Subject: Window cleaning robot for our house brand

Hello,

We sell household appliances in our own shops and want a square window cleaning robot under our label. It should hold itself on the glass by suction, drive over the pane, spray water and wipe. Our customers have tall windows that they can't reach safely, some framed and some with bare glass edges. We expect to sell 50,000 a year.

It works on upright glass, wet or dry, and must stop by itself at an open edge. It has to turn round on panes down to 600 x 400 mm. Many windows have shutters or bars close outside, so please stay within 260 mm square and 80 mm off the glass while it works. It should weigh no more than 1.6 kg without water and travel at 80 mm/s or faster. We want 60 ml of water on board, and spray ahead of it whichever way it travels. Neither the spray nor the damp air it sucks in may reach the electronics.

It runs from our 24 V, 3 A adapter through a round 4 mm cord. Our safety rope is 3 mm thick and 5 m long; its fixing on the robot must hold 770 N, the pull of a fall through the whole rope. If the power fails, the robot must stay where it is for at least 15 minutes. People will pull it off the pane with one hand while the suction is running, so whatever they grip must take 100 N.

Returns come to our own repair desks. They must be able to change any battery with a cross-head screwdriver, and customers must be able to take off the cloth for washing.

The maker is a plastics moulder with a hand assembly line. Its moulds take three side slides at most.

Kind regards,
Product manager, home care

---

**Staying on wet glass**

The worst case on a straight run is climbing a wet upright pane. I aim for 1.4 kg, so with its water the robot weighs 1.46 kg x 9.81 = 14.3 N. A cloth pressed on with about 12 N drags with some 8 N. The drive must therefore pull 22 N, and I take its friction on wet glass as 0.5.

Two driven wheels with two free ones would waste half the grip. With 83 N on the glass, as worked out below, they could pull 0.5 x 83 / 2 = 21 N, which is less than the climb needs. Two rubber tracks put all of it to use, and they steer by their difference in speed. So the layout is a tub with a track on each side, a fan between them, and a square frame of cloth round the tub.

If the cloth were fixed to the chassis, tolerances would decide how the suction is shared between cloth and tracks. I let its ABS plate float instead, 1.2 mm out and 0.8 mm in, on four springs that give 7 N together. A silicone lip seals the plate to the chassis, and where it runs matters. At the edge of the plate's 164 x 141 mm opening, 2.8 kPa would pull with 65 N. I move it out to 202 x 176 mm with R40 corners: 34,200 mm² x 2.8 kPa = 96 N. Plate springs, lip and edge feet take 12 to 13 N, which leaves 83 N on the tracks, or 41 N of wet grip against 22 N.

The fan has a 68 mm impeller at 20,000 rpm. Its rim runs at 71 m/s, and a little over half of ρu² = 6.1 kPa gives 3.1 kPa. The exhaust slots should cost 0.3 kPa. Both figures are estimates to be tested. The air leaves the housing by two chimneys and runs through closed ducts under the roof to a slot in each side wall, so it passes no board. Cooling air does pass one: the impeller's back draws it in through the sound slots in the roof, over the main board and through the fan motor. So the boards are to be varnished, with sockets, switch and sensors masked, which the model doesn't show yet.

With the fan off, the springs carry nearly the whole weight and the belts slip. The tracks may therefore start only once a pressure sensor reads the vacuum.

**Driving, and not rolling back**

Each belt needs 11 N for the climb, which is 0.20 N m at the wheel's 18.3 mm pitch radius. A small 24 V can motor gives 10 mN m at 6,000 rpm. A spur train would need a brake to hold the robot when the power fails. I use a single-start worm on a 38-tooth wheel, then 11 to 33 teeth, 114 to 1 in all. At an estimated efficiency of 0.31 that gives 0.35 N m, or 19 N on each belt. A turn on an upright pane may ask 27 N of one belt for a moment; the current limit allows 0.6 N m, or 33 N. Travel is 6,000 / 114 x 115 mm / 60 = 101 mm/s.

The output gear is sintered steel. At 0.6 N m the pressure at the edge of its 8.8 mm long shaft flat reaches about 50 MPa, too close to acetal's yield. The drive wheel has 12.5 mm of flat and sees 35 MPa, so it can be acetal. The shaft runs in bronze bushes on both sides of the wheel. Frame and covers are glass-filled nylon, which keeps the gear centres. The two modules are alike, one turned half round, so one set of moulds serves both.

**Water that feeds in any attitude**

A pump with a dip tube draws air as soon as the robot turns and the water moves away. The robot needs only about 20 ml an hour, so I use wicks: a felt frame round the tank's walls, a wick cord through each hose, and a felt pad behind an ultrasonic atomiser disc. One disc faces forward and one backward. I expect the wicks to lift 27 ml an hour to the upper nozzle.

**Edges, rope and hand**

A sprung foot in each corner drops 3 mm past a bare edge, and a pin on it then clears the beam of an optical fork. The foot is fully down when the glass ends 97 mm from the robot's middle. The cloth's opening starts at 71 mm, so 26 mm of cloth still seals, and at 101 mm/s there is a quarter of a second to stop. The foot's flank slopes at 45 degrees so that it climbs back. A window frame shows as a rise in the track motors' current.

If the rope were tied to the top shell, the nearest two shell screws would carry most of the 770 N. It ends on the chassis instead, where a crimped stop bears on a 2 mm stainless angle hooked over a ribbed anchor. The angle presses on about 160 mm² of ABS, some 5 MPa if it beds evenly.

A fixed bow, 5 mm thick with 25 mm under it for the fingers, would stand 92 mm off the glass over the 62 mm roof, and still 81 mm over an 11 mm hollow. I use a flat strap over such a hollow. Its rear end slides 5 mm, so a hand can lift it another 12 mm. Pulled at its middle with 100 N it stands at about 17 degrees and carries 100 / (2 sin 17°) = 170 N, shared by three pegs at each end.

**Making, wiring, opening**

At 50,000 a year the shaped plastic pieces are injection moulded: ABS for shell, chassis and tank, acetal for wheels and feet. Walls are drafted and bosses stand along the pull. The top shell uses all three slides, for the two exhaust slots and the cord hole. Belts, seal and caps are pressed in rubber or silicone. Motors, battery, bushes, hoses, connectors and screws are bought.

Cord and rope enter through one grommet at the rear right. The cord is clamped before it reaches the main board, and every lead ends there in a plug. The leads to the top are long enough for it to stand beside the open chassis.

The line fits the feet first, then the track modules, fan, tank, nozzles and main board, then the wired top, and last the floating plate, the cloth and the two caps. For service the cloth peels off its hook tape. Four cross-head screws free the plate and eight more the top, and the battery lies in an open pocket.

**Check against the brief**

- Size: met, 229 mm square and 69 mm off the glass. The strap rises above that only in a hand.
- Room to turn on a 400 mm pane: met, the corners sweep 315 mm.
- Mass: 1.4 kg estimated, to be weighed.
- Speed: met by calculation, 101 mm/s.
- Wet and dry glass: missed in wet turns. A climb has 41 N of wet grip against 22 N. A turn may ask 27 N of one belt, which grips with only about 21 N when wet, so it would slip. The belts need rubber that grips wet glass with at least 27 N / 41.5 N = 0.65, and may wear sooner. Which rubber does so has to be found by trial.
- Stopping at open edges: to be tested.
- Water: met by calculation, about 61 ml. With 1.8 mm walls the tank would hold only about 59 ml to the brim once the felt's fibres, the ribs and the lid's lip are taken off, and a taller one would run into the rear hose. Walls and floor are therefore 1.5 mm thick. The room inside grows from 71.9 x 34.9 x 24.3 mm to 72.5 x 35.5 x 24.6 mm, which adds 2.3 ml.
- Spray both ways: provided; its rate is to be tested.
- Dry electronics: to be tested, once the sound slots have a filter that keeps spray out of the cooling air. The model has none yet.
- Adapter: fan 42 W at an assumed 75 % efficiency, tracks 19 W, charging 5 W and spray 3 W make 69 of 72 W, before the control electronics. That is thin, and a hard turn takes more, so the controller must pause charging while the robot turns. That alone isn't enough: with both track motors at their 0.65 A limit, fan, tracks and spray would take 42 + 31 + 3 = 76 W. The controller must also slow the tracks in such a turn; by how much has to be worked out. To be tested.
- Power failure: the 14.8 V, 0.6 Ah pack holds 8.9 Wh, which allows 35 W for 15 minutes. The slowed fan needs about 19 W at its shaft, or 25 W from the pack, and keeps 57 N on the tracks. Driving back up after a creep takes 0.23 A in each track motor, about 3 W for both at a quarter of full speed. By its charge the pack then has 7 W left for the control electronics, but its plug is rated for 2 A, or 29.6 W, which leaves only 1.6 W while the tracks drive. Controller and sensors take about 1 W of that. All this is at 14.8 V. As the pack runs down it can fall below the 17,000 / 1,250 = 13.6 V that the fan needs at the very least for its speed, so the grip left after 15 minutes must be calculated from the pack's discharge curve. To be tested.
- Rope, 770 N: to be tested with real falls.
- Grip, 100 N: to be tested. The pegs see under 5 MPa, but the strap's holes, the mounts' screws and a pull near one end are still open.
- Battery change and washable cloth: met, twelve cross-head screws and none.
- Three slides: met, the top shell needs three and no other piece more.

Two weak spots stay open until the buyer has answered on them. The feet take the cloth's corners, so up to 24 mm of each framed corner stays unwiped. On a level pane the felt reaches only the upper 35 ml. I can't accept two others, and the main board deals with both. The worm holds only while friction stays above 0.081, and it has no bearing of its own beyond the motor's. If it slips in a power failure the robot can roll off a bare edge, so the battery also feeds the track motors. They correct any creep that their encoders count, which costs holding time. If corner or motor plugs were alike, a repair desk could mix them up and send the robot over an edge. Each of these six therefore has a pitch or pin count of its own, and a mix-up leaves a plug that fits nowhere. The nozzles and the speaker still share one kind of plug, and the button and the underside's board another, so the final test must catch a swap there, at the repair desks too.

The model that follows still has belts of plain EPDM, not the rubber that wet turns need. Next:

1. Try belts in wet turns; this holds up the release.
2. Add the filter in the sound slots and the varnish on the boards, then test with spray.
3. Ask the buyer about the unwiped corners and the water left in the tank on a level pane.

design.py (build123d, millimetres) builds the pieces and their assembly, and ends with product, the parts list, where each made piece names the folder of its shop programs. Its other words: bodies: what moves as one, the first standing still; joins: how the copies of a body hold; joints: a tree, each at 0 in the pose drawn; lifted: off the floor for this move; stops: copies that meet at the end of a range; couples: gears, screws, belts and cables; followers: pushed along until they touch; rolls: how it runs on the floor; springs: their two ends; cables: drawn only; order: each copy with the way it comes from, and how far; show: about six seconds of the product at work; along: threaded on before the wire is fixed; bends: pressed aside as the other moves; yearly: how many are made in a year; spec: the ratings, loads, sizes and flows of such a product; drives: what moves each axis; tools: tool points with their payload. Part 1 of 4:

FILE: design.py
"""Square tracked window cleaning robot. It is sucked on to the glass (z = 0) and travels along y; the button is at the front (-y)."""
import math
from functools import cache

from build123d import *


SIZE = 229
DRAFT = 0.6  # on ribs, bosses and inner walls
SHUT_OFF = 3  # on edges along which the two halves of a mould shut on each other
GATE_ROOM = 0.7  # left free in front of a gate, for its vestige
COVE = 0.8  # radius at the roots of ribs and bosses; where two walls meet it is half the wall
CUT = Mode.SUBTRACT
BIG_BOSS, BIG_PILOT, BIG_CLEAR = 6, 2.3, 3.2  # for 2.9 mm tapping screws
SMALL_BOSS, SMALL_PILOT, SMALL_CLEAR = 4.6, 1.75, 2.5  # for 2.2 mm tapping screws
PCB = 1.6
DIRECTOR, SHEAR, SHEAR_L = 0.4, 0.2, 0.8  # ultrasonic welds: the ridge that melts in ABS; the overlap a side that melts in nylon and acetal, and its length

# Top shell. A ring is: height, half width, half length, centre of its corner in x and y, corner radius.
SHELL_WALL = 2.2
RIM_Z, RIM_HALF, RIM_R = 17, 113, 10
CREASE_Z, CREASE_HALF, CREASE_R = 46, 111, 18
BEVEL_Z, BEVEL_HALF, BEVEL_R = 48.5, 109.5, 17
PANEL_Z = 62
PANEL_RING = (PANEL_Z, 87, 92, 48, 55, 33.5)
SHOULDER_CROWN = 0.7  # 0 is a straight slope from bevel to panel, 1 runs out level
HOLLOW_RING = (PANEL_Z, 39.5, 46.5, 26, 36.5, 8)
HOLLOW_FLOOR_RING = (51, 18, 19.5, 11, 13, 6)
WALL_LEAN = math.degrees(math.atan((RIM_HALF - CREASE_HALF) / (CREASE_Z - RIM_Z)))
VENT_Y, VENT_Z, VENT_L, VENT_H = -43.5, 42.2, 35.5, 2.4
ENTRY_X, ENTRY_Y, ENTRY_W, ENTRY_FLOOR, ENTRY_Z = 81, 102.5, 21, 42.5, 47.5  # notch for cord and rope
GROMMET_W, GROMMET_H, GROMMET_PITCH, GROMMET_FLANGE, GROMMET_BACK, CORD_D, ROPE_D = 13.5, 6.4, 7, 3, SHELL_WALL + 1.6, 4, 3
CORD_X, ROPE_X = ENTRY_X + GROMMET_PITCH / 2, ENTRY_X - GROMMET_PITCH / 2
SHELL_POSTS = [(sx * x, sy * y) for x, y in ((102.5, 77), (58, 102)) for sx in (-1, 1) for sy in (-1, 1)]
POST_Z, POST_WEB = 32, 2.4  # where the shell's bosses meet the chassis' posts
SPEAKER_AT, SPEAKER_D, SPEAKER_Z = (-65, 66), 20, 57.5
SOUND_AT, SOUND_TURN, SOUND_PITCH, SOUND_W, SOUND_SLOTS = (-66.5, 67), 60, 3.4, 1.6, (9.5, 12, 10.5)  # three slots, by their lengths

# Strap, mounts, button and windows
MOUNT_W, MOUNT_TOP, MOUNT_WALL, MOUNT_END = 34, 68, 2, 92
FRONT_MOUTH, REAR_MOUTH = -46, 72
STRAP_W, STRAP_T, STRAP_Z = 29, 3, 62.9
STRAP_FROM, STRAP_TO, STRAP_SLIDE, STRAP_PINCH = -56, 89, 5, 0.6  # the front end is pinched; the rear end slides, so that the strap rises 12 mm over a hand
STRAP_KNEES, STRAP_SLOPE, STRAP_KNEE_R, STRAP_CROWN_R = (-41, 67), 4, 120, 600
STITCH_X, STITCH_PITCH, STITCH_L, THREAD = 12.6, 3.4, 2.2, 0.5
PEG_PITCH, PEG_SEAT, PEG_TIP = 9.5, PANEL_Z - 2.1, PANEL_Z - 0.7  # the mounts' pegs pass through the strap into sockets of the shell
FRONT_PEGS, REAR_PEGS = ([(k * PEG_PITCH, y) for k in (-1, 0, 1)] for y in (FRONT_MOUTH - 3.2, REAR_MOUTH + 3.2))
BUTTON_Y, BUTTON_W, BUTTON_L = -63.5, 18, 14
WINDOW_Y, WINDOW_W, WINDOW_L = -81.8, 18, 12
RECEIVER_Y, RECEIVER_FIELD, LAMP_Y, LAMP_PITCH, LAMP_D = 1.6, (10, 6.6), -4.2, 4.5, 2  # in each window, from its middle
BUTTON_BOSSES, BUTTON_BOARD_Z = [(-11.6, -72.4), (11.6, -72.4)], 56.9
SWITCH_BODY_H, SWITCH_H, SWITCH_TRAVEL, BUTTON_GAP = 3.5, 4.3, 0.25, 0.35  # the gap takes up the tolerances of mount, shell and button
BUTTON_TRAVEL = BUTTON_GAP + SWITCH_TRAVEL

# Nozzles. Their frame has z along the jet, pointing inward; the jet leans toward the glass.
NOZZLE_Y, NOZZLE_Z, NOZZLE_TILT, NOZZLE_D = -105.2, 34.3, 30, 10
INSERT_BASE, INSERT_TOP, INSERT_H, INSERT_T = 80, 63, 25.6, 2.35
WING_HALF, WING_Y, WING_T = 44, 9, 1.5  # behind the shell's wall
BLADE_HALF, BLADE_Y, BLADE_FOOT, BLADE_H = 47.5, -107, 21.8, 9.6  # upright blades on the wings, which drop into slots of the chassis
SEAT_Z, SEAL_D, SEAL_T, SEAL_SQUEEZE, DISC_D = 4, 18, 3.5, 0.5, 16  # atomiser
HOLDER_SCREWS, HOLDER_EAR, HOLDER_BACK = [(-14.5, 0), (14.5, 0)], 6.6, 8.6
SPIGOT_D, SPIGOT_BARB, SPIGOT_BORE, SPIGOT_L, HOSE_D, HOSE_BORE, HOSE_Z = 5.2, 5.8, 3.3, 7, 7, 5, 49
FEED_D, PAD_D, PAD_T, PAD_SQUEEZE = 3.5, 8.6, 3, 0.4  # the wick in each hose, which the spigots grip, and the felt pad that it wets on the disc's back
PORT_D, PORT_BORE, PORT_HOSE = 3.2, 1.4, (5, 3)  # to the pressure sensor

# Chassis: a deck above the cloth plate, and a tub that reaches down through it
DECK_Z, DECK_TOP, SKIRT_H, SKIRT_T = 14, 16, 0.7, 1.6  # the lip steps down between the corner sleeves
TUB_W, TUB_L, TUB_WALL, TUB_ROUND, FLOOR_Z, FLOOR_TOP = 162, 139.4, 1.8, 1.5, 3.5, 5.5
FAN_X, GRILLE_D, GRILLE_RINGS, GRILLE_PITCH, GRILLE_HOLE = 3, 70, 7, 4.3, 2.4
SIGNAL_Y, UNDER_WINDOW_X, PORT_X, SERVICE_X = -57.5, 11.4, 24.7, -17.6  # a row of openings ahead of the grille
SERVICE_W, SERVICE_L, SERVICE_HOLE = 27, 12.6, (16, 7)
INDICATOR_BOSSES, INDICATOR_Z = [(-29.5, SIGNAL_Y), (-1.3, SIGNAL_Y)], 11.2
FILLER_X, FILLER_Y, LID_Y, LID_W, LID_L, RECESS_TOP = -34.8, 50.2, 50, 14, 26, 7.5
TETHERS, TETHER_D, TETHER_HEAD = [(-3.8, 10.4), (3.8, 10.4)], 3.4, 5  # the lid's two studs, from the filler
FLOOR_SEAM, WELL_BEVEL = 52, 1  # between the middle field of the underside and the tracks, and round their openings
SCRAPER_X, SCRAPER_Y, SCRAPER_W, SCRAPER_L, SCRAPER_Z, SCRAPER_SEAT = 66.5, 66.3, 27, 6.4, 2.2, 4.2
MAIN_Z, MAIN_BOX = 34, (-25.5, -86.5, 49.5, -21.5)  # main board
MAIN_ON_DECK, MAIN_ON_FLOOR = [(-20.5, -81.5), (44.5, -81.5)], [(-11, -44.5), (38.5, -26.5)]
BATTERY_X, BATTERY = -92.5, (15, 104, 29)  # four 14500 cells
BATTERY_PAD, BATTERY_PAD_T, FOAM_LEFT = (6, 70, 1), 2, 0.67  # foam on the pack, squeezed by a third
CLIP_AT, CLIP_SCREW, CLIP_Z, CLIP_BAR, CLIP_BITE = (95, -25), 5.5, 35.6, (18, 8, 3), 0.6  # the cord's clamp
# The safety rope ends on the chassis, low down and in line with its grommet. The anchor's frame stands on the face that the rope plate bears on, with y along the rope.
ANCHOR_AT, ANCHOR_TOP, ANCHOR_L, ROPE_Z, ANCHOR_SCREWS = (95, 10), 29, 24, 21.5, [(-5.5, 7.8), (5.5, 7.8)]
ROPE_PLATE_W, ROPE_PLATE_L, ROPE_PLATE_T, ROPE_PLATE_FOOT, ROPE_HOLE, ROPE_EASE, ROPE_STOP_L = 19, 13.5, 2, DECK_TOP + COVE, ROPE_D + 0.6, 0.7, 10
ANCHOR = Location((*ANCHOR_AT, 0), math.degrees(math.atan2(ANCHOR_AT[0] - ROPE_X, ENTRY_Y - ANCHOR_AT[1])))

# Cloth plate
CLOTH_T, PLATE_TOP, OPENING_W, OPENING_L, OPENING_R, NOTCH, CLOTH_R = 6, 9, 164, 141.4, 4, 23.7, 3
PLATE_OUT, PLATE_IN = 1.2, 0.8  # its float
PLATE_POSTS = [(sx * 78, sy * 99) for sx in (-1, 1) for sy in (-1, 1)]
GUIDE_TIP, GUIDE_D, CUP_TOP, POCKET_TOP, WASHER_T = 11, 5.6, 13.8, 22.2, 0.8
TAPE_W, TAPE_L, TAPE_T, TAPE_AT = 12, 128, 1.2, 102
PLATE_PADS = (89, 45)
# The seal between plate and deck takes in nearly all that the vacuum acts on, so that it presses the tracks on the pane rather than the cloth.
SEAL_LINE = (202, 176, 40)  # width, length and corner radius under the middle of its lip
SEAL_GROOVE, SEAL_RIB, SEAL_RIB_H = (-6.6, -2.6), 1.3, 2  # the groove's sides, outward from that line
LIP_ROOT, LIP_TIP, LIP_T, LIP_BEND = PLATE_TOP + 2.3, 2.8, 1.3, PLATE_OUT + 0.1  # free, the lip stands LIP_BEND above the deck's underside, so that it follows the plate's whole float

# Edge sensors. A corner's frame stands on the foot's axis, with x pointing out along the diagonal.
FOOT_AT, SLEEVE_D, SLEEVE_Z, FOOT_D, FOOT_OUT, FOOT_IN = 103.5, 22, 6, 16, 3, 1
NOTCH_R = NOTCH - SIZE / 2 + FOOT_AT
FOOT_RAMP, FOOT_ROUND = 4.5, 4  # the dome's flank stands at 45 degrees to 1.2 above the foot's drop, so that it climbs back over the pane's edge
STEM_D, FOOT_SEAT, SLEEVE_WEB, TUBE_TOP, COLLAR_BORE, COLLAR_TOP = 3.5, 2.2, 12, 18, 10.2, 21
CORNER_BOARD_Z, CORNER_SCREW, CORNER_PINS, FORK = 31.2, -9.5, [(-15, 0), (-5.4, 4.8)], (4, 5.5, 5.7)

# Track modules. Their frame has x along the track, y up from the glass and z outward, measured from the robot's middle.
TRACK_MID, BELT_W, BELT_PITCH, BELT_TEETH, WHEEL_TEETH, AXLE_H = 65.2, 18, 5, 50, 23, 20.5  # T5 tooth form
AXLE = (BELT_TEETH - WHEEL_TEETH) * BELT_PITCH / 4
PITCH_R = WHEEL_TEETH * BELT_PITCH / (2 * math.pi)
# The belt is made 2 x TAKE_UP short. Play and the wheels' draft take half of that; the rest stretches its cords (5000 N per unit strain) by 0.3 %, or 16 N in each run.
TAKE_UP, CORDS, CORD_SECTION = 0.8, 8, (0.3, 1.2)
WHEEL_R, FLANGE_R, FLANGE_T, WHEEL_W, HUB_FROM, HUB_TO = PITCH_R - 0.45, 19.3, 1, 18.4, 59.2, 72.3
WELL_IN, WELL_OUT, WELL_HALF, WELL_ROOF, WELL_R, FRAME_WALL, FRAME_FOOT = 54, 76.5, 58.5, 42.5, 18, 2, 6.4
FRAME_FACE = WELL_IN - FRAME_WALL
COVER_SCREWS = [(-55.6, 39.6), (0, AXLE_H), (55.6, 39.6)]
EAR_U, EAR_W, EAR_Z, EAR_T, GASKET_T = 73, 66, 23.5, 2.4, 1.5
LUG_U, LUG_W, LUG_Z = -20, 47.5, 14  # a third fixing, which keeps the tub's floor from sagging away from the gasket
SHAFT_D, SHAFT_FLAT, JOURNAL_D, SHAFT_FROM, SHAFT_TO, FLAT_ENDS = 6, 2.2, 4, 42.6, 76.2, (51.7, HUB_FROM)
SPUR_M, PINION_TEETH, GEAR_TEETH, SHIFT, BACKLASH = 0.7, 11, 33, 0.35, 0.12
WORM_M, WORM_D, WORM_WHEEL_TEETH, WORM_L, WORM_HUB, WORM_PLANE, WORM_FACE = 0.6, 7, 38, 10, 4, 39.4, 5
LEAD_ANGLE = math.degrees(math.asin(WORM_M / WORM_D))  # under 5 degrees: the worm holds the robot on the pane
LEAD = math.pi * WORM_M / math.cos(math.radians(LEAD_ANGLE))
STEP_U = AXLE + SPUR_M * (PINION_TEETH + GEAR_TEETH) / 2
WORM_H = AXLE_H + WORM_WHEEL_TEETH * LEAD / (2 * math.pi) + WORM_D / 2
GEAR_FROM, GEAR_TO, CASE_R, CASE_WALL, CASE_SHALLOW, CASE_DEEP, CASE_ROOF = 42.5, 49.8, 14, 1.45, 40.4, 33.2, 41.5
CASE_SCREWS, CASE_DOWEL, CASE_DOWEL_L = [(13.5, 12), (49, 46.2)], 3.8, 1  # the gear cover's bosses end in dowels
MOTOR_WALL, MOTOR_FACE, MOTOR_D, MOTOR_L, MOTOR_BOSS, MOTOR_HOLES, MOTOR_SHAFT = 62.6, 64.7, 24.4, 30.8, 6.4, 17, 2  # 370 can motor
FRAME_TOP = WORM_H + MOTOR_D / 2 + 2.4
CASE_END, CASE_JAMB, CASE_SILL = MOTOR_WALL - 0.1, 2.8, 2.5  # the gear cover's end, and what stands round its window
MOTOR_FLAT, SET_SCREW, SET_SCREW_Z = 0.75, 2, WORM_L / 2 + WORM_HUB / 2

# Fan. The volute is centred on the robot and the impeller sits at FAN_X. Two tangential outlets rise as chimneys, one on each side.
IMPELLER_D, EYE_D, BLADES, BLADE_T, SHROUD_Z, BLADE_Z, DISC_Z, DISC_T = 68, 27, 9, 1.4, 12.8, 14.3, 20.3, 1.5
BLADE_TIP, BLADE_SINK = BLADE_T - 0.15, 0.6  # where the blades are welded into the shroud
VOLUTE_R, VOLUTE_WALL, BASE_Z, VOLUTE_Z, VOLUTE_TOP = 39.5, 2, 10, 12, 26
CHIMNEY_IN, CHIMNEY_OUT, CHIMNEY_W, CHIMNEY_WALL, OUTLET_R, CUTWATER_R = 36, 49.5, 15, 1.8, 1.3, 3
COOLING_R, COOLING_D = 11.5, 2.5  # four holes, through which the impeller's back draws air from the sound slots over the board and through the motor
BALANCE_LAND = 0.6  # a ring on the impeller's back, which is trimmed to balance it
FAN_MOTOR_D, FAN_MOTOR_L, FAN_HOLES, FAN_SHAFT, FAN_FLAT, FAN_HUB_Z = 36, 22, 19, 4, 1.5, 14.5
FAN_EARS, FAN_UNDER, FAN_EAR_T, FAN_COLLAR, UNDER_BOSS = [(26, 37.2), (26, -37.2), (-22, -39.7)], (-37.2, 22.5), 2.6, 9, 7.2
CLIP_GROOVE, CLIP_T, CLIP_D = 3.2, 0.6, 7  # DIN 6799 ring under the impeller

# Exhaust ducts, from each chimney over its track to the slot in the wall: two walls hang from the shell, and a floor is cemented under them
DUCT_Z, DUCT_LOW, DUCT_STEP, DUCT_FLOOR, DUCT_WALL = DECK_TOP + BATTERY[2] + FOAM_LEFT * BATTERY_PAD_T, 38.8, 101.5, 1.5, 1.15
DUCT_PLAN = [(34.5, 10), (34.5, -10), (53, -10), (90, VENT_Y - 19.5), (RIM_HALF + 2, VENT_Y - 19.5), (RIM_HALF + 2, VENT_Y + 19.5), (98, VENT_Y + 19.5), (56, 10)]  # the right one's inside

# Foam seals, outside and inside: width, length and corner radius, or diameter
DUCT_GASKET_EDGES = (CHIMNEY_OUT - CHIMNEY_IN + 6, CHIMNEY_W + 6, 2), (CHIMNEY_OUT - CHIMNEY_IN, CHIMNEY_W, 1)
TRACK_GASKET_EDGES = (WELL_OUT - WELL_IN + 2 * FRAME_WALL, 2 * WELL_HALF + 5.6, 1), (WELL_OUT - WELL_IN - 0.7, 2 * WELL_HALF - 0.6, 1)
FAN_GASKET_EDGES = GRILLE_D + 3.4, GRILLE_D - 3

# Water tank, 60 ml
TANK_X, TANK_Y, TANK_W, TANK_L, TANK_Z, TANK_RIM, TANK_WALL = -12.25, 61.25, 75.5, 38.5, 16.5, 42.6, 1.5
TANK_EARS, OUTLETS, OUTLET_Z, NECK_D, NECK_BORE, NECK_COLLAR = [(-38, 85), (20, 85)], (-25, 16), 31, 10.8, 8, 13.2
TANK_FRONT, NECK_SEAT = TANK_Y - TANK_L / 2, FLOOR_TOP + 4.5
RING_LEAD, RING_LEAD_ANGLE, RING_LEAD_ROUND = 1.6, 18, 0.2  # the O-ring's lead-ins on neck and collar, to ISO 3601-2
RING_EASE = 2 * RING_LEAD * math.tan(math.radians(RING_LEAD_ANGLE))
WICK_T, VENT_AT = 5, (-20, 0)  # a felt frame round the walls is wet whichever way up the robot hangs; the feed wicks press on it
WICK_EDGES = (TANK_W - 2 * TANK_WALL - 0.3, TANK_L - 2 * TANK_WALL - 0.3, 4.5 - TANK_WALL), (TANK_W - 2 * TANK_WALL - 8.4, TANK_L - 2 * TANK_WALL - 8.4, 1)
WICK_RIBS = [(sx * (TANK_W / 2 - TANK_WALL - 1.7), sy * 9) for sx in (-1, 1) for sy in (-1, 1)]

# Sockets on the main board, to JST's PH and XH sizes: series, ways, x, y, turn. Each corner and each motor has a kind of its own, so that none can be swapped; some ways stay empty
SERIES = {"PH": (2, 3.9, 4.5, 6, 0.55), "XH": (2.5, 4.9, 5.75, 7, 0.5)}  # pitch, length beyond the pins, width, height, pins off centre
SOCKETS = {
    "supply": ("XH", 2, 45, -71, 90), "battery": ("PH", 3, 45, -61, 90), "fan": ("XH", 3, 3, -26.5, 0),
    "right motor": ("PH", 7, 45, -34.4, 90), "left motor": ("PH", 6, -21.5, -70, 90),
    "rear right corner": ("XH", 4, 45, -49.7, 90), "rear left corner": ("PH", 4, -21.5, -44, 90),
    "front left corner": ("PH", 5, -21.5, -56, 90), "front right corner": ("XH", 5, 33, -82, 0),
    "front nozzle": ("PH", 2, -11, -82, 0), "rear nozzle": ("PH", 2, 15, -26.5, 0), "speaker": ("PH", 2, -21.5, -35, 90),
    "button": ("PH", 8, 15, -82, 0), "indicator": ("PH", 8, -14, -66.5, 90),
}

NOZZLE = Plane((0, NOZZLE_Y, NOZZLE_Z), x_dir=(-1, 0, 0), z_dir=(0, math.cos(math.radians(NOZZLE_TILT)), math.sin(math.radians(NOZZLE_TILT)))).location
FRONT_WALL = Plane((0, -RIM_HALF, RIM_Z), x_dir=(-1, 0, 0), z_dir=(0, math.cos(math.radians(WALL_LEAN)), -math.sin(math.radians(WALL_LEAN))))
INSERT_FACE = Plane(NOZZLE.inverse() * FRONT_WALL.location)  # the shell's wall, in the nozzle's frame
SLANT = math.cos(math.radians(NOZZLE_TILT + WALL_LEAN))
ENDS = [Rot(0, 0, 0), Rot(0, 0, 180)]
NOZZLES = [end * NOZZLE for end in ENDS]  # front, rear
MODULES = [end * Plane.YZ.location for end in ENDS]  # right, left
CORNERS = [Rot(0, 0, 90 * k) * Pos(FOOT_AT, FOOT_AT, 0) * Rot(0, 0, 45) for k in range(4)]  # from the rear right, anticlockwise
SCRAPERS = [end * Pos(sx * SCRAPER_X, SCRAPER_Y, 0) for end in ENDS for sx in (-1, 1)]
TAPES = [Rot(0, 0, 90 * k) * Pos(0, TAPE_AT, CLOTH_T) for k in range(4)]
EAR_BOSSES = [(sx * EAR_W, sy * EAR_U) for sx in (1, -1) for sy in (-1, 1)]
CLIP_POSTS = [(CLIP_AT[0] + sx * CLIP_SCREW, CLIP_AT[1]) for sx in (-1, 1)]
CHIMNEY_X = (CHIMNEY_IN + CHIMNEY_OUT) / 2
LUG_BOSSES = [(LUG_W, LUG_U), (-LUG_W, -LUG_U)]


# ---------------------------------------------------------------- features that many pieces share

def level(z):
    return Plane.XY.offset(z)


def rod(d, z0, z1, mode=Mode.ADD):
    """A plain cylinder between two heights, at each of the current locations."""
    with Locations((0, 0, (z0 + z1) / 2)):
        Cylinder(d / 2, abs(z1 - z0), mode=mode)


def cone(d0, d1, z0, z1, mode=Mode.ADD):
    with Locations((0, 0, (z0 + z1) / 2)):
        Cone(*((d0 / 2, d1 / 2) if z1 > z0 else (d1 / 2, d0 / 2)), abs(z1 - z0), mode=mode)


def peg(d, root, tip, mode=Mode.ADD):
    """A drafted boss or pocket, d across at its tip."""
    cone(d + 2 * abs(tip - root) * math.tan(math.radians(DRAFT)), d, root, tip, mode)


def pilot(d, mouth, floor, lead_in=0.3):
    """A cored hole with a lead-in at its mouth."""
    rod(d, mouth, floor, CUT)
    cone(d + 2 * lead_in, d, mouth, mouth + math.copysign(lead_in, floor - mouth), CUT)


def screw_hole(d, mouth, floor):
    """A drafted hole in which a tapping screw forms its thread."""
    peg(d + 0.06 - 2 * abs(floor - mouth) * math.tan(math.radians(DRAFT)), mouth, floor, CUT)
    cone(d + 0.6, d, mouth, mouth + math.copysign(0.3, floor - mouth), CUT)


def slab(w, l, z0, z1, r=0, at=(0, 0), draft=0, mode=Mode.ADD):
    """A block, w by l at z0, with corner radius r, that narrows toward z1 by the draft."""
    with BuildSketch() as outline:
        with Locations(at):
            RectangleRounded(w, l, r) if r else Rectangle(w, l)
    block = extrude(outline.sketch, amount=abs(z1 - z0), taper=draft, mode=Mode.PRIVATE)
    add(Pos(0, 0, z0) * (block if z1 > z0 else block.mirror(Plane.XY)), mode=mode)


def round_last(builder, z, radius):
    """Rounds the edges that the last feature has made at height z."""
    fillet([edge for edge in builder.edges(Select.LAST) if all(abs((edge @ t).Z - z) < 0.001 for t in (0, 0.5, 1))], radius)


def turned(*outline, mode=Mode.ADD):
    """Revolves an outline of (radius, height) points about z."""
    revolve(Face(Wire.make_polygon([(r, 0, z) for r, z in outline])), Axis.Z, mode=mode)


def spigot(root):
    """A barbed spigot for a water hose, from a height on."""
    tip = root + SPIGOT_L
    rod(SPIGOT_D, root - 1, tip - 2.4)
    cone(SPIGOT_BARB, SPIGOT_D, tip - 2.4, tip)


def beam(outline, width, at=0):
    """A drafted rib along y at x = at, from an outline of (y, z) points; width is its thickness at the top."""
    (y0, y1), (z0, z1) = ((min(v), max(v)) for v in zip(*outline))
    with BuildPart(mode=Mode.PRIVATE) as taper:
        slab(width + 2 * (z1 - z0) * math.tan(math.radians(DRAFT)), y1 - y0, z0, z1, at=(at, (y0 + y1) / 2), draft=DRAFT)
    return taper.part & Solid.extrude(Face(Wire.make_polygon([(at - 5, y, z) for y, z in outline])), (10, 0, 0))


def polar(r, degrees):
    return Vector(r, 0).rotate(Axis.Z, degrees)


# ---------------------------------------------------------------- top shell and what it carries

def square_ring(z, half, r):
    return z, half, half, half - r, half - r, r


def ring(z, ax, ay, cx, cy, r):
    """A level outline of four round corners and four sides, which bulge where the corners stand back."""
    def bulge(gap, reach):  # the angle at which a side runs into its corner
        return 2 * math.degrees(math.atan((gap - r) / reach))

    a, b = bulge(ax - cx, cy), 90 - bulge(ay - cy, cx)
    corner, edges = [Vector(cx, cy, z) + polar(r, t) for t in (a, (a + b) / 2, b)], []
    arcs = [[Vector(sx * p.X, sy * p.Y, z) for p in corner][::sx * sy] for sx, sy in ((1, 1), (-1, 1), (-1, -1), (1, -1))]
    for k, middle in enumerate(((0, ay, z), (-ax, 0, z), (0, -ay, z), (ax, 0, z))):
        start, end = arcs[k][-1], arcs[(k + 1) % 4][0]
        edges += [Edge.make_three_point_arc(*arcs[k]), Edge.make_three_point_arc(start, middle, end) if a > 0.01 else Edge.make_line(start, end)]
    return Face(Wire(edges))


def inset(row, by, down=0):
    z, ax, ay, cx, cy, r = row
    return z - down, ax - by, ay - by, cx, cy, r - by


@cache
def shell_body(wall=0):
    """The shell as one solid; with a wall, the room inside it."""
    bevel = square_ring(BEVEL_Z, BEVEL_HALF, BEVEL_R)
    rise = lambda t: BEVEL_Z + (PANEL_Z - BEVEL_Z) * (t + SHOULDER_CROWN * t * (1 - t))
    shoulder = [(rise(t), *(a + (b - a) * t for a, b in zip(bevel[1:], PANEL_RING[1:]))) for t in (0, 0.25, 0.5, 0.75, 1)]
    shoulder = [inset(row, wall * (0.7 - 0.15 * k), wall * (0.75 + 0.0625 * k)) for k, row in enumerate(shoulder)]
    sides = [inset(square_ring(RIM_Z, RIM_HALF, RIM_R), wall), inset(square_ring(CREASE_Z, CREASE_HALF, CREASE_R), wall, 0.3 * wall), shoulder[0]]
    with BuildPart() as body:
        loft([ring(*row) for row in sides], ruled=True)
        loft([ring(*row) for row in shoulder])
        hollow = [inset(row, -0.15 * wall, wall) for row in (HOLLOW_FLOOR_RING, HOLLOW_RING)]
        loft([ring(*hollow[0]), ring(*(b + (b - a) * 0.1 for a, b in zip(*hollow)))], ruled=True, mode=CUT)  # finger hollow
    return body.part


def trapezoid(base, top, y0, y1, r_top, r_base=0):
    with BuildSketch() as outline:
        Polygon((-base / 2, y0), (base / 2, y0), (top / 2, y1), (-top / 2, y1), align=None)
        fillet(outline.vertices().group_by(Axis.Y)[-1], r_top)
        if r_base:
            fillet(outline.vertices().group_by(Axis.Y)[0], r_base)
    return outline.sketch


def nozzle_notch():
    """What the shell leaves open for a nozzle insert, in the nozzle's frame."""
    return Solid.extrude((INSERT_FACE * trapezoid(INSERT_BASE + 2.3, INSERT_TOP + 0.2, -3, INSERT_H + 0.15, 4.1)).face(), (0, 0, 5))


def vent(side):
    """An exhaust slot, through the left (-1) or right (1) wall."""
    with BuildPart() as slot:
        with BuildSketch(Plane.YZ.offset(side * CREASE_HALF)):
            with Locations((VENT_Y, VENT_Z)):
                SlotOverall(VENT_L, VENT_H)
        extrude(amount=SHELL_WALL + 1, both=True)
    return slot.part


def entry_notch(grow=0):
    with BuildPart() as notch:
        slab(ENTRY_W + 2 * grow + 1, 30, PANEL_Z, ENTRY_FLOOR - grow, r=1.5 + grow, at=(ENTRY_X, ENTRY_Y - grow + 14.8), draft=1)
    return notch.part


def entry_hole():
    with BuildPart() as hole:
        with BuildSketch(Plane.XZ.offset(-ENTRY_Y)):
            with Locations((ENTRY_X, ENTRY_Z)):
                SlotOverall(GROMMET_W, GROMMET_H)
        extrude(amount=SHELL_WALL + 1, both=True)
    return hole.part


def duct_plan(grow):
    return Face(Wire.make_polygon([(x, y, 0) for x, y in DUCT_PLAN]).offset_2d(grow, kind=Kind.INTERSECTION))


def under_duct(rise=0):
    """All that lies below the right duct's floor, raised by rise; the floor steps down beside the wall, to pass under the slot."""
    step = DUCT_STEP + rise
    outline = [(0, 0), (SIZE, 0), (SIZE, DUCT_LOW + rise), (step + 0.5, DUCT_LOW + rise), (step, DUCT_Z + rise), (0, DUCT_Z + rise)]
    with BuildSketch() as section:
        Polygon(*outline, align=None)
        for corner, radius in ((outline[3], 1.5 * DUCT_FLOOR - rise), (outline[4], DUCT_FLOOR / 2 + rise)):
            fillet(section.vertices().sort_by_distance(corner)[0], radius)
    return Solid.extrude((Plane.XZ.offset(SIZE / 2) * section.sketch).face(), (0, SIZE, 0))


def duct_walls():
    """The right duct's walls; they thicken toward the shell's roof."""
    lean = (PANEL_Z - DUCT_Z) * math.tan(math.radians(DRAFT))
    prism = lambda low, high: Solid.make_loft([(level(z) * duct_plan(grow)).outer_wire() for z, grow in ((2 * DUCT_Z - PANEL_Z, low), (PANEL_Z, high))], ruled=True)
    return prism(DUCT_WALL - lean, DUCT_WALL + lean) - prism(lean, -lean) - under_duct(DUCT_FLOOR)


def make_right_duct_floor():
    """Shuts the duct from below; its rim locates it between the walls."""
    with BuildPart() as floor:
        extrude(level(DUCT_Z + DUCT_FLOOR + 1.5) * duct_plan(-0.15), amount=-2, dir=(0, 0, 1))
        extrude(level(DUCT_Z + DUCT_FLOOR + 1.5) * duct_plan(-1.25), amount=-2, dir=(0, 0, 1), mode=CUT)
        slab(40, SIZE, DUCT_Z, PANEL_Z, at=(DUCT_STEP + 16, 0), mode=CUT)
        add((Solid.extrude_taper(level(DUCT_LOW) * duct_plan(DUCT_WALL + 0.7), (0, 0, DUCT_Z + DUCT_FLOOR - DUCT_LOW), 1) & under_duct(DUCT_FLOOR)) - under_duct())
        add(shell_body(SHELL_WALL + 0.05), mode=Mode.INTERSECT)
        slab(*DUCT_GASKET_EDGES[1][:2], DUCT_Z, DUCT_Z + DUCT_FLOOR, r=1, at=(CHIMNEY_X + 0.3, 0), mode=CUT)
    return floor.part


def make_left_duct_floor():
    with BuildPart() as floor:
        add(make_right_duct_floor().mirror(Plane.YZ))
    return floor.part


def make_duct_gasket():
    return foam_frame(*DUCT_GASKET_EDGES, GASKET_T)


def make_top_shell():
    ceiling, walls = PANEL_Z - SHELL_WALL, duct_walls()
    with BuildPart() as room:  # the inside, less what hangs into it
        add(shell_body(SHELL_WALL))
        add(entry_notch(SHELL_WALL), mode=CUT)
        with Locations(SHELL_POSTS):
            peg(BIG_BOSS, PANEL_Z, POST_Z, CUT)
        with Locations(BUTTON_BOSSES):
            rod(SMALL_BOSS + 0.6, PANEL_Z, BUTTON_BOARD_Z + PCB, CUT)
        add([walls, walls.mirror(Plane.YZ)], mode=CUT)
        slab(10, 1.5, PANEL_Z, DUCT_Z, at=(BATTERY_X, 30), draft=DRAFT, mode=CUT)  # this rib and the left duct keep the battery down
        with Locations(SPEAKER_AT):  # the speaker's ring; its gaps let the sound out
            with PolarLocations(SPEAKER_D / 2, 3):
                slab(3.2, 7, PANEL_Z, SPEAKER_Z, mode=CUT)
                slab(1.4, 7, SPEAKER_Z, SPEAKER_Z - 2, at=(0.9, 0), mode=CUT, draft=1)
    with BuildPart() as shell:
        add(shell_body())
        add(room.part, mode=CUT)
        add([entry_notch(), entry_hole(), vent(-1), vent(1), *(place * nozzle_notch() for place in NOZZLES)], mode=CUT)
        slab(STRAP_W + 2, REAR_MOUTH - 40, PANEL_Z + 1, PANEL_Z - 0.6, at=(0, (REAR_MOUTH + 40) / 2), mode=CUT)  # channel under the strap
        with Locations(Location((*SOUND_AT, 0), SOUND_TURN)):  # over the speaker
            for k, length in enumerate(SOUND_SLOTS, -1):
                slab(length, SOUND_W, PANEL_Z, ceiling - 0.1, r=0.75, at=(0, -k * SOUND_PITCH), mode=CUT)
        slab(STRAP_W - 2, 1.4, ceiling + 1, STRAP_Z + STRAP_PINCH + 0.1, at=(0, STRAP_FROM + 2.4))  # pinches the strap's front end
        with GridLocations(PEG_PITCH, 0, 2, 1):  # rails that its rear end slides on
            slab(1.4, STRAP_TO - REAR_MOUTH - 2, ceiling + 1, STRAP_Z, at=(0, (REAR_MOUTH + STRAP_TO) / 2))
        with Locations(FRONT_PEGS + REAR_PEGS + BUTTON_BOSSES):
            rod(SMALL_CLEAR, BUTTON_BOARD_Z, PANEL_Z, CUT)
        with Locations(FRONT_PEGS + REAR_PEGS):
            rod(SMALL_BOSS, ceiling, PEG_SEAT, CUT)
            pilot(SMALL_BOSS - 0.1, PANEL_Z, PEG_TIP, lead_in=0.2)
        slab(11, 9, ceiling - 1, PANEL_Z + 1, r=1, at=(0, BUTTON_Y), mode=CUT)  # for the switch
        slab(WINDOW_W - 1.5, WINDOW_L, ceiling - 1, PANEL_Z + 1, r=1, at=(0, WINDOW_Y), mode=CUT)  # for receiver and lamps
        with Locations(SHELL_POSTS):
            screw_hole(BIG_PILOT, POST_Z, POST_Z + 18)
    return shell.part


def mount_room(length):
    with BuildPart() as room:
        for z, wider, shorter in ((PANEL_Z, 1, 0.4), (MOUNT_TOP - MOUNT_WALL, 0.6, 1.9)):
            with BuildSketch(level(z)):
                with Locations((0, -1)):
                    Rectangle(STRAP_W + wider, length - shorter, align=(Align.CENTER, Align.MIN))
        loft(ruled=True)
    return room.part


def mount_cap(length):
    """A strap mount's hollow cap: its mouth is at y = 0 and its sloping end at y = length."""
    with BuildPart() as cap:
        for z, side, mouth, end in ((PANEL_Z, 0, 0, 0), (MOUNT_TOP - 0.45, 0.6, 0.15, 1.5), (MOUNT_TOP, 1.05, 0.55, 2)):
            with BuildSketch(level(z)) as section:
                with Locations((0, mouth)):
                    Rectangle(MOUNT_W - 2 * side, length - mouth - end, align=(Align.CENTER, Align.MIN))
                fillet(section.vertices().group_by(Axis.Y)[-1], 2 - side / 2)
        loft(ruled=True)
        add(mount_room(length), mode=CUT)
    return cap.part


def mount_pegs(places, tip=PEG_TIP):
    with Locations(places):
        peg(SMALL_BOSS - 0.2, MOUNT_TOP - 1, tip)
        screw_hole(SMALL_PILOT, tip, MOUNT_TOP - 1.1)


def make_front_mount():
    with BuildPart() as mount:
        add(Pos(0, FRONT_MOUTH, 0) * Rot(0, 0, 180) * mount_cap(MOUNT_END + FRONT_MOUTH))
        mount_pegs(FRONT_PEGS)
        mount_pegs(BUTTON_BOSSES, PANEL_Z)
        slab(BUTTON_W, BUTTON_L, MOUNT_TOP - MOUNT_WALL, MOUNT_TOP + 1, r=1.7, at=(0, BUTTON_Y), mode=CUT)
        slab(WINDOW_W + 0.1, WINDOW_L + 0.1, MOUNT_TOP - MOUNT_WALL, MOUNT_TOP + 1, r=1.7, at=(0, WINDOW_Y), mode=CUT)
    return mount.part


def make_rear_mount():
    with BuildPart() as mount:
        add(Pos(0, REAR_MOUTH, 0) * mount_cap(MOUNT_END - REAR_MOUTH))
        mount_pegs(REAR_PEGS)
    return mount.part


def make_button():
    under = MOUNT_TOP - MOUNT_WALL
    with BuildPart() as button:
        slab(BUTTON_W - 0.5, BUTTON_L - 0.5, under - 1.2, MOUNT_TOP, r=1.5)
        chamfer(button.faces().sort_by(Axis.Z)[-1].edges(), 0.3)
        slab(BUTTON_W + 2.4, BUTTON_L - 4, under - 1.2, under)  # wings under the mount's top
        slab(BUTTON_W - 3.3, BUTTON_L - 3.3, under - 1.2, under, r=1, mode=CUT)
        peg(2.8, under, BUTTON_BOARD_Z + PCB + SWITCH_H + BUTTON_GAP)  # plunger
    return button.part


def make_window():
    with BuildPart() as window:
        slab(WINDOW_W, WINDOW_L, 0, MOUNT_WALL, r=1.65)
        chamfer(window.faces().sort_by(Axis.Z)[-1].edges(), 0.2)
        slab(WINDOW_W + 2, WINDOW_L + 1.8, -1, 0, r=2.2)  # glue flange
        slab(WINDOW_W - 2.6, WINDOW_L - 2.6, -1, 0.2, r=1, mode=CUT)
        slab(*RECEIVER_FIELD, MOUNT_WALL, MOUNT_WALL - 0.2, r=0.5, at=(0, RECEIVER_Y), mode=CUT)  # polished fields over the receiver and the three lamps
        with Locations((0, LAMP_Y)), GridLocations(LAMP_PITCH, 0, 3, 1):
            rod(LAMP_D, MOUNT_WALL, MOUNT_WALL - 0.2, CUT)
    return window.part


@cache
def strap_line():
    """The strap's underside, in x (along it) and y (up)."""
    (front, rear), slope = STRAP_KNEES, math.tan(math.radians(STRAP_SLOPE))
    with BuildLine() as line:
        FilletPolyline((STRAP_FROM, STRAP_Z), (front, STRAP_Z), ((front + rear) / 2, STRAP_Z + slope * (rear - front) / 2), (rear, STRAP_Z), (STRAP_TO, STRAP_Z),
                       radius=[STRAP_KNEE_R, STRAP_CROWN_R, STRAP_KNEE_R])
    return line.wire()


def make_strap():
    with BuildPart() as strap:
        with BuildSketch(Plane.YZ.offset(-STRAP_W / 2)):
            add(Face(strap_line().offset_2d(STRAP_T, side=Side.LEFT)))
        extrude(amount=STRAP_W, dir=(1, 0, 0))
        with BuildSketch(level(PANEL_Z)):
            with Locations(FRONT_PEGS):
                Circle(SMALL_BOSS / 2)
            with Locations(REAR_PEGS), Locations((0, STRAP_SLIDE / 2)):
                SlotCenterToCenter(STRAP_SLIDE, SMALL_BOSS, rotation=90)
        extrude(amount=MOUNT_TOP - PANEL_Z, mode=CUT)
    return strap.part


def make_stitching():
    """One row of running stitch along the strap's edge."""
    line, upper, lower = strap_line(), [], []
    at = lambda s, h: line.position_at(s / line.length) + Vector(0, h)
    for k in range(int((REAR_MOUTH - FRONT_MOUTH) / STITCH_PITCH)):
        s = FRONT_MOUTH - STRAP_FROM + 1.8 + k * STITCH_PITCH
        upper += [at(s, 0.2), at(s, STRAP_T + 0.15), at(s + STITCH_L, STRAP_T + 0.15), at(s + STITCH_L, 0.2)]
        lower += [at(s + 0.3, -0.1), at(s + 0.3, STRAP_T - 0.15), at(s + STITCH_L - 0.3, STRAP_T - 0.15), at(s + STITCH_L - 0.3, -0.1)]
    with BuildPart() as thread:
        with BuildSketch(Plane.YZ):
            Polygon(*lower, *upper[::-1], align=None)
        extrude(amount=THREAD / 2, both=True)
    return thread.part


def make_grommet():
    """Cord and rope pass side by side; z runs outward from the notch's back wall."""
    with BuildPart() as grommet:
        for z0, z1, grow in ((-GROMMET_BACK, -SHELL_WALL - 0.1, GROMMET_FLANGE), (-SHELL_WALL - 0.1, 0, 0), (0, 1.2, 2)):
            with BuildSketch(level(z0)):
                SlotOverall(GROMMET_W + grow, GROMMET_H + grow)
            extrude(amount=z1 - z0)
        for side, d in ((1, CORD_D), (-1, ROPE_D)):
            with Locations((side * GROMMET_PITCH / 2, 0)):
                rod(d, -6, 5, CUT)
    return grommet.part


def make_rope_plate():
    """An angle that hooks over the anchor; the rope's stop bears on its upright leg."""
    t = ROPE_PLATE_T
    with BuildPart() as plate:
        with BuildSketch(Plane.YZ) as section:
            Polygon((-t, ROPE_PLATE_FOOT), (0, ROPE_PLATE_FOOT), (0, ANCHOR_TOP), (ROPE_PLATE_L, ANCHOR_TOP), (ROPE_PLATE_L, ANCHOR_TOP + t), (-t, ANCHOR_TOP + t), align=None)
            for corner, radius in (((0, ANCHOR_TOP), t), ((-t, ANCHOR_TOP + t), 2 * t)):
                fillet(section.vertices().sort_by_distance(corner)[0], radius)
        extrude(amount=ROPE_PLATE_W / 2, both=True)
        with Locations(ANCHOR_SCREWS):
            rod(BIG_CLEAR, ANCHOR_TOP, ANCHOR_TOP + t, CUT)
        with Locations(Plane.XZ * Pos(0, ROPE_Z)):
            pilot(ROPE_HOLE, 0, t, lead_in=ROPE_EASE)
    return plate.part


def make_cord_clip():
    """Two screws draw this bar down on its posts; its tooth kinks the cord between the two of the chassis, and squeezes it by a quarter."""
    w, l, t = CLIP_BAR
    with BuildPart() as clip:
        slab(w, l, 0, t, r=3)
        slab(CORD_D + 1, 1.4, 0, -CLIP_BITE, draft=25)
        with GridLocations(2 * CLIP_SCREW, 0, 2, 1):
            rod(BIG_CLEAR, 0, t, CUT)
    return clip.part


# ---------------------------------------------------------------- nozzles

def nozzle_recess(grow=0, back=0):
    with BuildPart() as recess:
        loft([INSERT_FACE * trapezoid(73.6 + 2.6 * grow, 60.6 + 1.4 * grow, 3.4 - 1.2 * grow, 24 + grow, 3 + 0.7 * grow, 3 + grow),
              level(back) * trapezoid(66.5 + 2.6 * grow, 59.4 + 1.4 * grow, -7.8 - grow, 8.6 + 0.8 * grow, 3.2 + 0.7 * grow, 3.2 + grow)], ruled=True)
        if not grow:
            fillet(recess.faces().filter_by(Plane.XY).sort_by(Axis.Z)[-1].edges(), 1.8)
    return recess.part


def wing_blade(x0, x1, y0):
    """An upright block between two x of the front nozzle, from y0 to the blades' back, drawn out along the jet with draft; in the nozzle's frame."""
    def section(y):
        foot, less = BLADE_FOOT + (y - BLADE_Y) * math.tan(math.radians(NOZZLE_TILT)), 0.02 * (y - BLADE_Y)
        return Wire.make_polygon([(x, y, z) for x, z in ((x0 + less, foot + less), (x1, foot + less), (x1, foot + BLADE_H - less), (x0 + less, foot + BLADE_H - less))])
    return NOZZLE.inverse() * Solid.make_loft([section(y0), section(BLADE_Y + WING_T)], ruled=True)


def before_blade():
    """The room in front of a blade, which ends its wing. It widens along the jet, since the mould's halves shut on its sides; in the nozzle's frame."""
    middle = BLADE_FOOT + BLADE_H / 2

    def section(ahead):
        grow = ahead * math.tan(math.radians(SHUT_OFF))
        x0, x1, half = WING_HALF - grow, SIZE, BLADE_H + 2 * grow
        return Pos(0, 0, -ahead) * NOZZLE.inverse() * Wire.make_polygon([(x, BLADE_Y, middle + z) for x, z in ((x0, -half), (x1, -half), (x1, half), (x0, half))])
    return Solid.make_loft([section(0), section(BLADE_H)], ruled=True)


def make_nozzle_insert():
    with BuildPart() as insert:
        loft([INSERT_FACE * trapezoid(INSERT_BASE - 0.1, INSERT_TOP - 0.1, 0, INSERT_H - 0.06, 3.95),
              Pos(0, 0, INSERT_T / SLANT) * (INSERT_FACE * trapezoid(INSERT_BASE, INSERT_TOP, -0.06, INSERT_H, 4))], ruled=True)
        with BuildSketch(mode=Mode.PRIVATE) as root:  # wings behind the shell's wall
            with Locations((0, WING_Y)):
                Rectangle(2 * WING_HALF, 13)
        behind = INSERT_FACE.offset(INSERT_T)
        extrude(behind * root.sketch, amount=WING_T / SLANT, dir=(0, 0, 1))
        blade = wing_blade(WING_HALF - 2, BLADE_HALF, BLADE_Y - 2.6).split(behind.offset(WING_T / 2))
        add([blade, blade.mirror(Plane.YZ)])
        add([before_blade(), before_blade().mirror(Plane.YZ)], mode=CUT)
        add(nozzle_recess(1.35, 2))
        add(nozzle_recess(), mode=CUT)
        rod(SEAL_D - 1, 1, SEAT_Z)  # seat of the atomiser
        pilot(NOZZLE_D, SEAT_Z, 0)
        with Locations(HOLDER_SCREWS):
            peg(SMALL_BOSS, 1, HOLDER_EAR)
            screw_hole(SMALL_PILOT, HOLDER_EAR, 1.4)
    return insert.part


PAD_Z = SEAT_Z + (SEAL_T - SEAL_SQUEEZE) / 2 + 0.4  # the disc's back


def make_wick_pad():
    return tube(PAD_D, 0, PAD_T)


def make_atomiser_holder():
    """Clamps the atomiser, and presses the wet pad on its back."""
    floor, neck = SEAT_Z + SEAL_T - SEAL_SQUEEZE, HOLDER_BACK + 1.4
    with BuildPart() as holder:
        with BuildSketch(level(HOLDER_EAR)):
            SlotCenterToCenter(2 * HOLDER_SCREWS[1][0], 6.5)
            Circle(SEAL_D / 2 + 1.5)
        extrude(amount=HOLDER_BACK - HOLDER_EAR)
        rod(SEAL_D + 3, SEAT_Z + 0.4, HOLDER_EAR)
        rod(12, HOLDER_BACK, neck)
        spigot(neck)
        pilot(SEAL_D + 0.8, SEAT_Z + 0.4, floor, lead_in=0.15)
        rod(PAD_D + 0.4, floor, PAD_Z + PAD_T - PAD_SQUEEZE, CUT)
        rod(SPIGOT_BORE, floor, neck + SPIGOT_L, CUT)
        slab(2.4, 4, SEAT_Z, HOLDER_EAR, at=(0, -SEAL_D / 2 - 1), mode=CUT)  # way out for the leads
        with Locations(HOLDER_SCREWS):
            rod(SMALL_CLEAR, HOLDER_EAR, HOLDER_BACK, CUT)
    return holder.part


# ---------------------------------------------------------------- cloth plate and edge sensors

def cloth_outline():
    with BuildSketch() as outline:
        Rectangle(SIZE, SIZE)
        with GridLocations(SIZE, SIZE, 2, 2):
            RectangleRounded(2 * NOTCH, 2 * NOTCH, NOTCH_R, mode=CUT)
        fillet([v for v in outline.vertices() if max(abs(v.X), abs(v.Y)) > SIZE / 2 - 0.01], CLOTH_R)
        RectangleRounded(OPENING_W, OPENING_L, OPENING_R, mode=CUT)
    return outline.sketch


def make_cloth():
    with BuildPart() as cloth:
        extrude(cloth_outline(), amount=CLOTH_T)
    return cloth.part


def seal_line(out):
    return SEAL_LINE[0] + 2 * out, SEAL_LINE[1] + 2 * out, SEAL_LINE[2] + out

def along(outline, *section):
    """A ring along a rounded rectangle (width, length, corner radius), from a section of (outward, height) points."""
    with BuildSketch() as line:
        RectangleRounded(*outline)
    path = line.sketch.wire()
    start, way = path.position_at(0), path.tangent_at(0)
    outward = way.cross(Vector(0, 0, 1)) * math.copysign(1, way.cross(Vector(0, 0, 1)).dot(start))
    return Solid.sweep(Face(Wire.make_polygon([start + outward * out + Vector(0, 0, z) for out, z in section])), path)


def make_cloth_plate():
    with BuildPart() as plate:
        extrude(level(CLOTH_T) * cloth_outline(), amount=PLATE_TOP - CLOTH_T)
        fillet(plate.faces().sort_by(Axis.Z)[-1].outer_wire().edges(), 1.2)
        with BuildSketch(level(PLATE_TOP)):  # two ribs that grip the seal's foot
            for out, mode in ((SEAL_GROOVE[1] + SEAL_RIB, Mode.ADD), (SEAL_GROOVE[1], CUT), (SEAL_GROOVE[0], Mode.ADD), (SEAL_GROOVE[0] - SEAL_RIB, CUT)):
                RectangleRounded(*seal_line(out), mode=mode)
        extrude(amount=SEAL_RIB_H)
        with Locations(PLATE_POSTS):  # cups that ride on the chassis' posts
            peg(13, PLATE_TOP, CUP_TOP)
            peg(10, CLOTH_T, GUIDE_TIP + PLATE_OUT, CUT)
            pilot(GUIDE_D + 0.8, CUP_TOP, CLOTH_T)
        with GridLocations(2 * PLATE_PADS[0], 2 * PLATE_PADS[1], 2, 2):  # pads that stop the plate against the deck
            peg(3, PLATE_TOP, DECK_Z - PLATE_IN)
        with Locations(TAPES):
            slab(TAPE_L + 0.6, TAPE_W + 0.6, -1, TAPE_T, r=0.5, mode=CUT)
    return plate.part


def foam_frame(outside, inside, thickness):
    with BuildPart() as seal:
        with BuildSketch():
            RectangleRounded(*outside)
            RectangleRounded(*inside, mode=CUT)
        extrude(amount=thickness)
    return seal.part


def make_plate_seal():
    """A silicone lip of 40 Shore A, drawn free. It leans outward, so that the vacuum draws it against the deck, and bending it takes 2 N all round."""
    (inner, outer), tip = (SEAL_GROOVE[0] - 0.1, SEAL_GROOVE[1] + 0.1), DECK_Z + LIP_BEND
    with BuildPart() as seal:
        add(along(SEAL_LINE, (inner, PLATE_TOP), (outer, PLATE_TOP), (outer, LIP_ROOT), (LIP_TIP, tip - 0.7 * LIP_T), (LIP_TIP, tip), (outer - 0.3, LIP_ROOT + LIP_T), (inner, LIP_ROOT + LIP_T)))
    return seal.part


HOOK_W, HOOK_T, HOOK_R, BARB = 3.4, 1, COLLAR_BORE / 2 - 0.3, 0.65  # the sleeve's two catches; they bend 0.35
HOOK_ROOM = 0.2  # between the barbs and the collar's top, so that every sleeve latches
BARB_Z = COLLAR_TOP + HOOK_ROOM


def hook_wedge():
    """The width of the catches and of their windows, HOOK_W at the root. It narrows upward, since the mould's halves shut on its sides."""
    half = lambda z: HOOK_W / 2 - (z - DECK_Z) * math.tan(math.radians(SHUT_OFF))
    low, high = SLEEVE_Z, BARB_Z + 3
    with BuildPart() as wedge:
        with BuildSketch(Plane.YZ):
            Polygon((-half(low), low), (half(low), low), (half(high), high), (-half(high), high), align=None)
        extrude(amount=COLLAR_BORE, both=True)
    return wedge.part


def hook_windows(top):
    """The openings through which the mould forms the backs of the catches and the undersides of their barbs."""
    foot, inner, outer = SLEEVE_WEB - 1, HOOK_R - 0.05, HOOK_R + BARB + 0.45
    lean = lambda degrees: (top - foot) * math.tan(math.radians(degrees))
    with BuildPart() as windows:
        with BuildSketch(Plane.XZ):
            Polygon((inner, foot), (outer + lean(SHUT_OFF), foot), (outer, top), (inner + lean(DRAFT), top), align=None)
            mirror(about=Plane.YZ)
        extrude(amount=HOOK_W, both=True)
        add(hook_wedge(), mode=Mode.INTERSECT)
    return windows.part


def make_corner_sleeve():
    with BuildPart() as sleeve:
        peg(SLEEVE_D - 0.2, DECK_Z - 0.8, SLEEVE_Z)
        fillet(sleeve.edges().group_by(Axis.Z)[0], 0.6)
        cone(SLEEVE_D - 0.05, SLEEVE_D - 1.6, DECK_Z - 0.8, DECK_Z)
        peg(FOOT_D + 0.4, SLEEVE_Z, SLEEVE_WEB, CUT)
        peg(STEM_D + 1.9, DECK_Z, TUBE_TOP)  # guide of the stem
        peg(STEM_D + 0.05, SLEEVE_WEB, TUBE_TOP, CUT)
        cone(STEM_D + 0.7, STEM_D + 0.1, SLEEVE_WEB, SLEEVE_WEB + 0.3, CUT)
        with BuildSketch(level(DECK_Z)):  # pilot in the chassis' collar
            Circle(COLLAR_BORE / 2 - 0.05)
            Circle(COLLAR_BORE / 2 - 1.3, mode=CUT)
            Rectangle(COLLAR_BORE, HOOK_W + 2.4, mode=CUT)
        extrude(amount=2.5)
        with BuildSketch(Plane.XZ):
            Polygon((HOOK_R - HOOK_T - 0.07, DECK_Z), (HOOK_R + 0.2, DECK_Z), (HOOK_R + 0.2, BARB_Z), (HOOK_R + BARB + 0.1, BARB_Z), (HOOK_R + BARB + 0.1, BARB_Z + 0.3),
                    (HOOK_R - 0.4, BARB_Z + 2.2), (HOOK_R - HOOK_T, BARB_Z + 2.2), align=None)
        with BuildPart(mode=Mode.PRIVATE) as width:
            add(hook_wedge())
            rod(2 * (HOOK_R + BARB), DECK_Z, BARB_Z + 3, Mode.INTERSECT)  # the barb is round, like the bore that it passes
        hook = extrude(amount=HOOK_W, both=True, mode=Mode.PRIVATE) & width.part
        with PolarLocations(0, 2):
            add(hook)
        add(hook_windows(BARB_Z), mode=CUT)
    return sleeve.part


FLAG_Z = TUBE_TOP + FOOT_OUT
STEM_TOP = FLAG_Z + 2.4 - GATE_ROOM


def make_foot():
    r, skirt = FOOT_D / 2, SLEEVE_WEB - FOOT_IN
    with BuildPart() as foot:
        with BuildSketch(Plane.XZ) as section:
            Polygon((0, 0), (r - FOOT_RAMP, 0), (r, FOOT_RAMP), (r + 0.08, skirt), (r - 1.4, skirt), (r - 1.7, FOOT_RAMP + 0.4), (3.3, FOOT_SEAT), (0, FOOT_SEAT), align=None)
            for corner, radius in (((r - FOOT_RAMP, 0), FOOT_ROUND), ((r, FOOT_RAMP), 1)):
                fillet(section.vertices().sort_by_distance(corner)[0], radius)
        revolve(axis=Axis.Z)
        cone(STEM_D + 0.1, STEM_D - 0.3, FOOT_SEAT, STEM_TOP)  # stem
        chamfer(foot.edges().group_by(Axis.Z)[-1], 0.3)
    return foot.part


def make_foot_flag():
    """Stops the foot on its way out; when the foot drops, its pin clears the beam of the optical fork but stays between the prongs."""
    with BuildPart() as flag:
        rod(STEM_D + 2.5, FLAG_Z, FLAG_Z + 2.4)
        cone(STEM_D + 2.5, 3.6, FLAG_Z + 2.4, FLAG_Z + 3.3)
        peg(1.55, FLAG_Z + 3.3, CORNER_BOARD_Z - 2.4)
        chamfer(flag.edges().group_by(Axis.Z)[-1], 0.3)
        pilot(STEM_D - 0.24, FLAG_Z, STEM_TOP - SHEAR_L)
        rod(STEM_D - 0.3 - 2 * SHEAR, FLAG_Z, STEM_TOP, CUT)  # shear joint of the weld, as moulded
        rod(2.2, STEM_TOP, STEM_TOP + GATE_ROOM, CUT)  # over the foot's gate
    return flag.part



def tub(wall=0):
    """The chassis' tub as one solid; with a wall, the room inside it."""
    floor = FLOOR_Z + (FLOOR_TOP - FLOOR_Z) * wall / TUB_WALL
    with BuildPart() as body:
        slab(TUB_W - 2 * wall + 0.2, TUB_L - 2 * wall + 0.2, DECK_TOP, floor, r=3 - wall, draft=DRAFT)
        round_last(body, floor, TUB_WALL / 2 if wall else TUB_ROUND)
    return body.part


def lid_recess(grow=0):
    """The hollow for the tank lid, with its finger scoop."""
    with BuildSketch() as outline:
        with Locations((FILLER_X, LID_Y)):
            RectangleRounded(LID_W + 0.4 + 2 * grow, LID_L + 0.4 + 2 * grow, 1.7 + grow)
        with Locations((FILLER_X, LID_Y - LID_L / 2 - 2)):
            SlotOverall(19 + 2 * grow, LID_W - 1.2 + 2 * grow, rotation=90)
    return outline.sketch


def rope_anchor():
    """Two bosses and their walls, between two cross ribs that carry the rope's lift to the tub and the rim. The rope passes between them."""
    (x, y), low = ANCHOR_SCREWS[1], DECK_TOP + 7
    with BuildPart() as anchor:
        slab(26, 2.2, DECK_TOP, ANCHOR_TOP - ROPE_PLATE_T, at=(0, 1.1), draft=DRAFT)
        slab(ROPE_HOLE + 1, 6, ANCHOR_TOP, ROPE_Z - ROPE_HOLE / 2, draft=DRAFT, mode=CUT)
        slab(25.4, 2, DECK_TOP, low, at=(4.5, ANCHOR_L), draft=DRAFT)
        for side in (-1, 1):
            add(beam([(1, DECK_TOP), (ANCHOR_L, DECK_TOP), (ANCHOR_L, low), (y + 3, ANCHOR_TOP - 0.5), (y, ANCHOR_TOP - 0.5), (1, ANCHOR_TOP - 2)], 1.8, side * x))
            add(beam([(1, DECK_TOP), (1, ANCHOR_TOP - 2), (-ANCHOR_L / 2, DECK_TOP + 1), (-ANCHOR_L / 2, DECK_TOP)], 1.6, side * (ROPE_PLATE_W / 2 + 1.2)))  # these guide the plate
        with Locations(ANCHOR_SCREWS):
            peg(BIG_BOSS + 0.4, DECK_TOP, ANCHOR_TOP)
    with BuildPart() as rooted:
        slab(3 * ANCHOR_L, 3 * ANCHOR_L, DECK_Z, DECK_TOP)
        add(anchor.part)
        round_last(rooted, DECK_TOP, COVE)
        split(bisect_by=level(DECK_TOP))
    return rooted.part
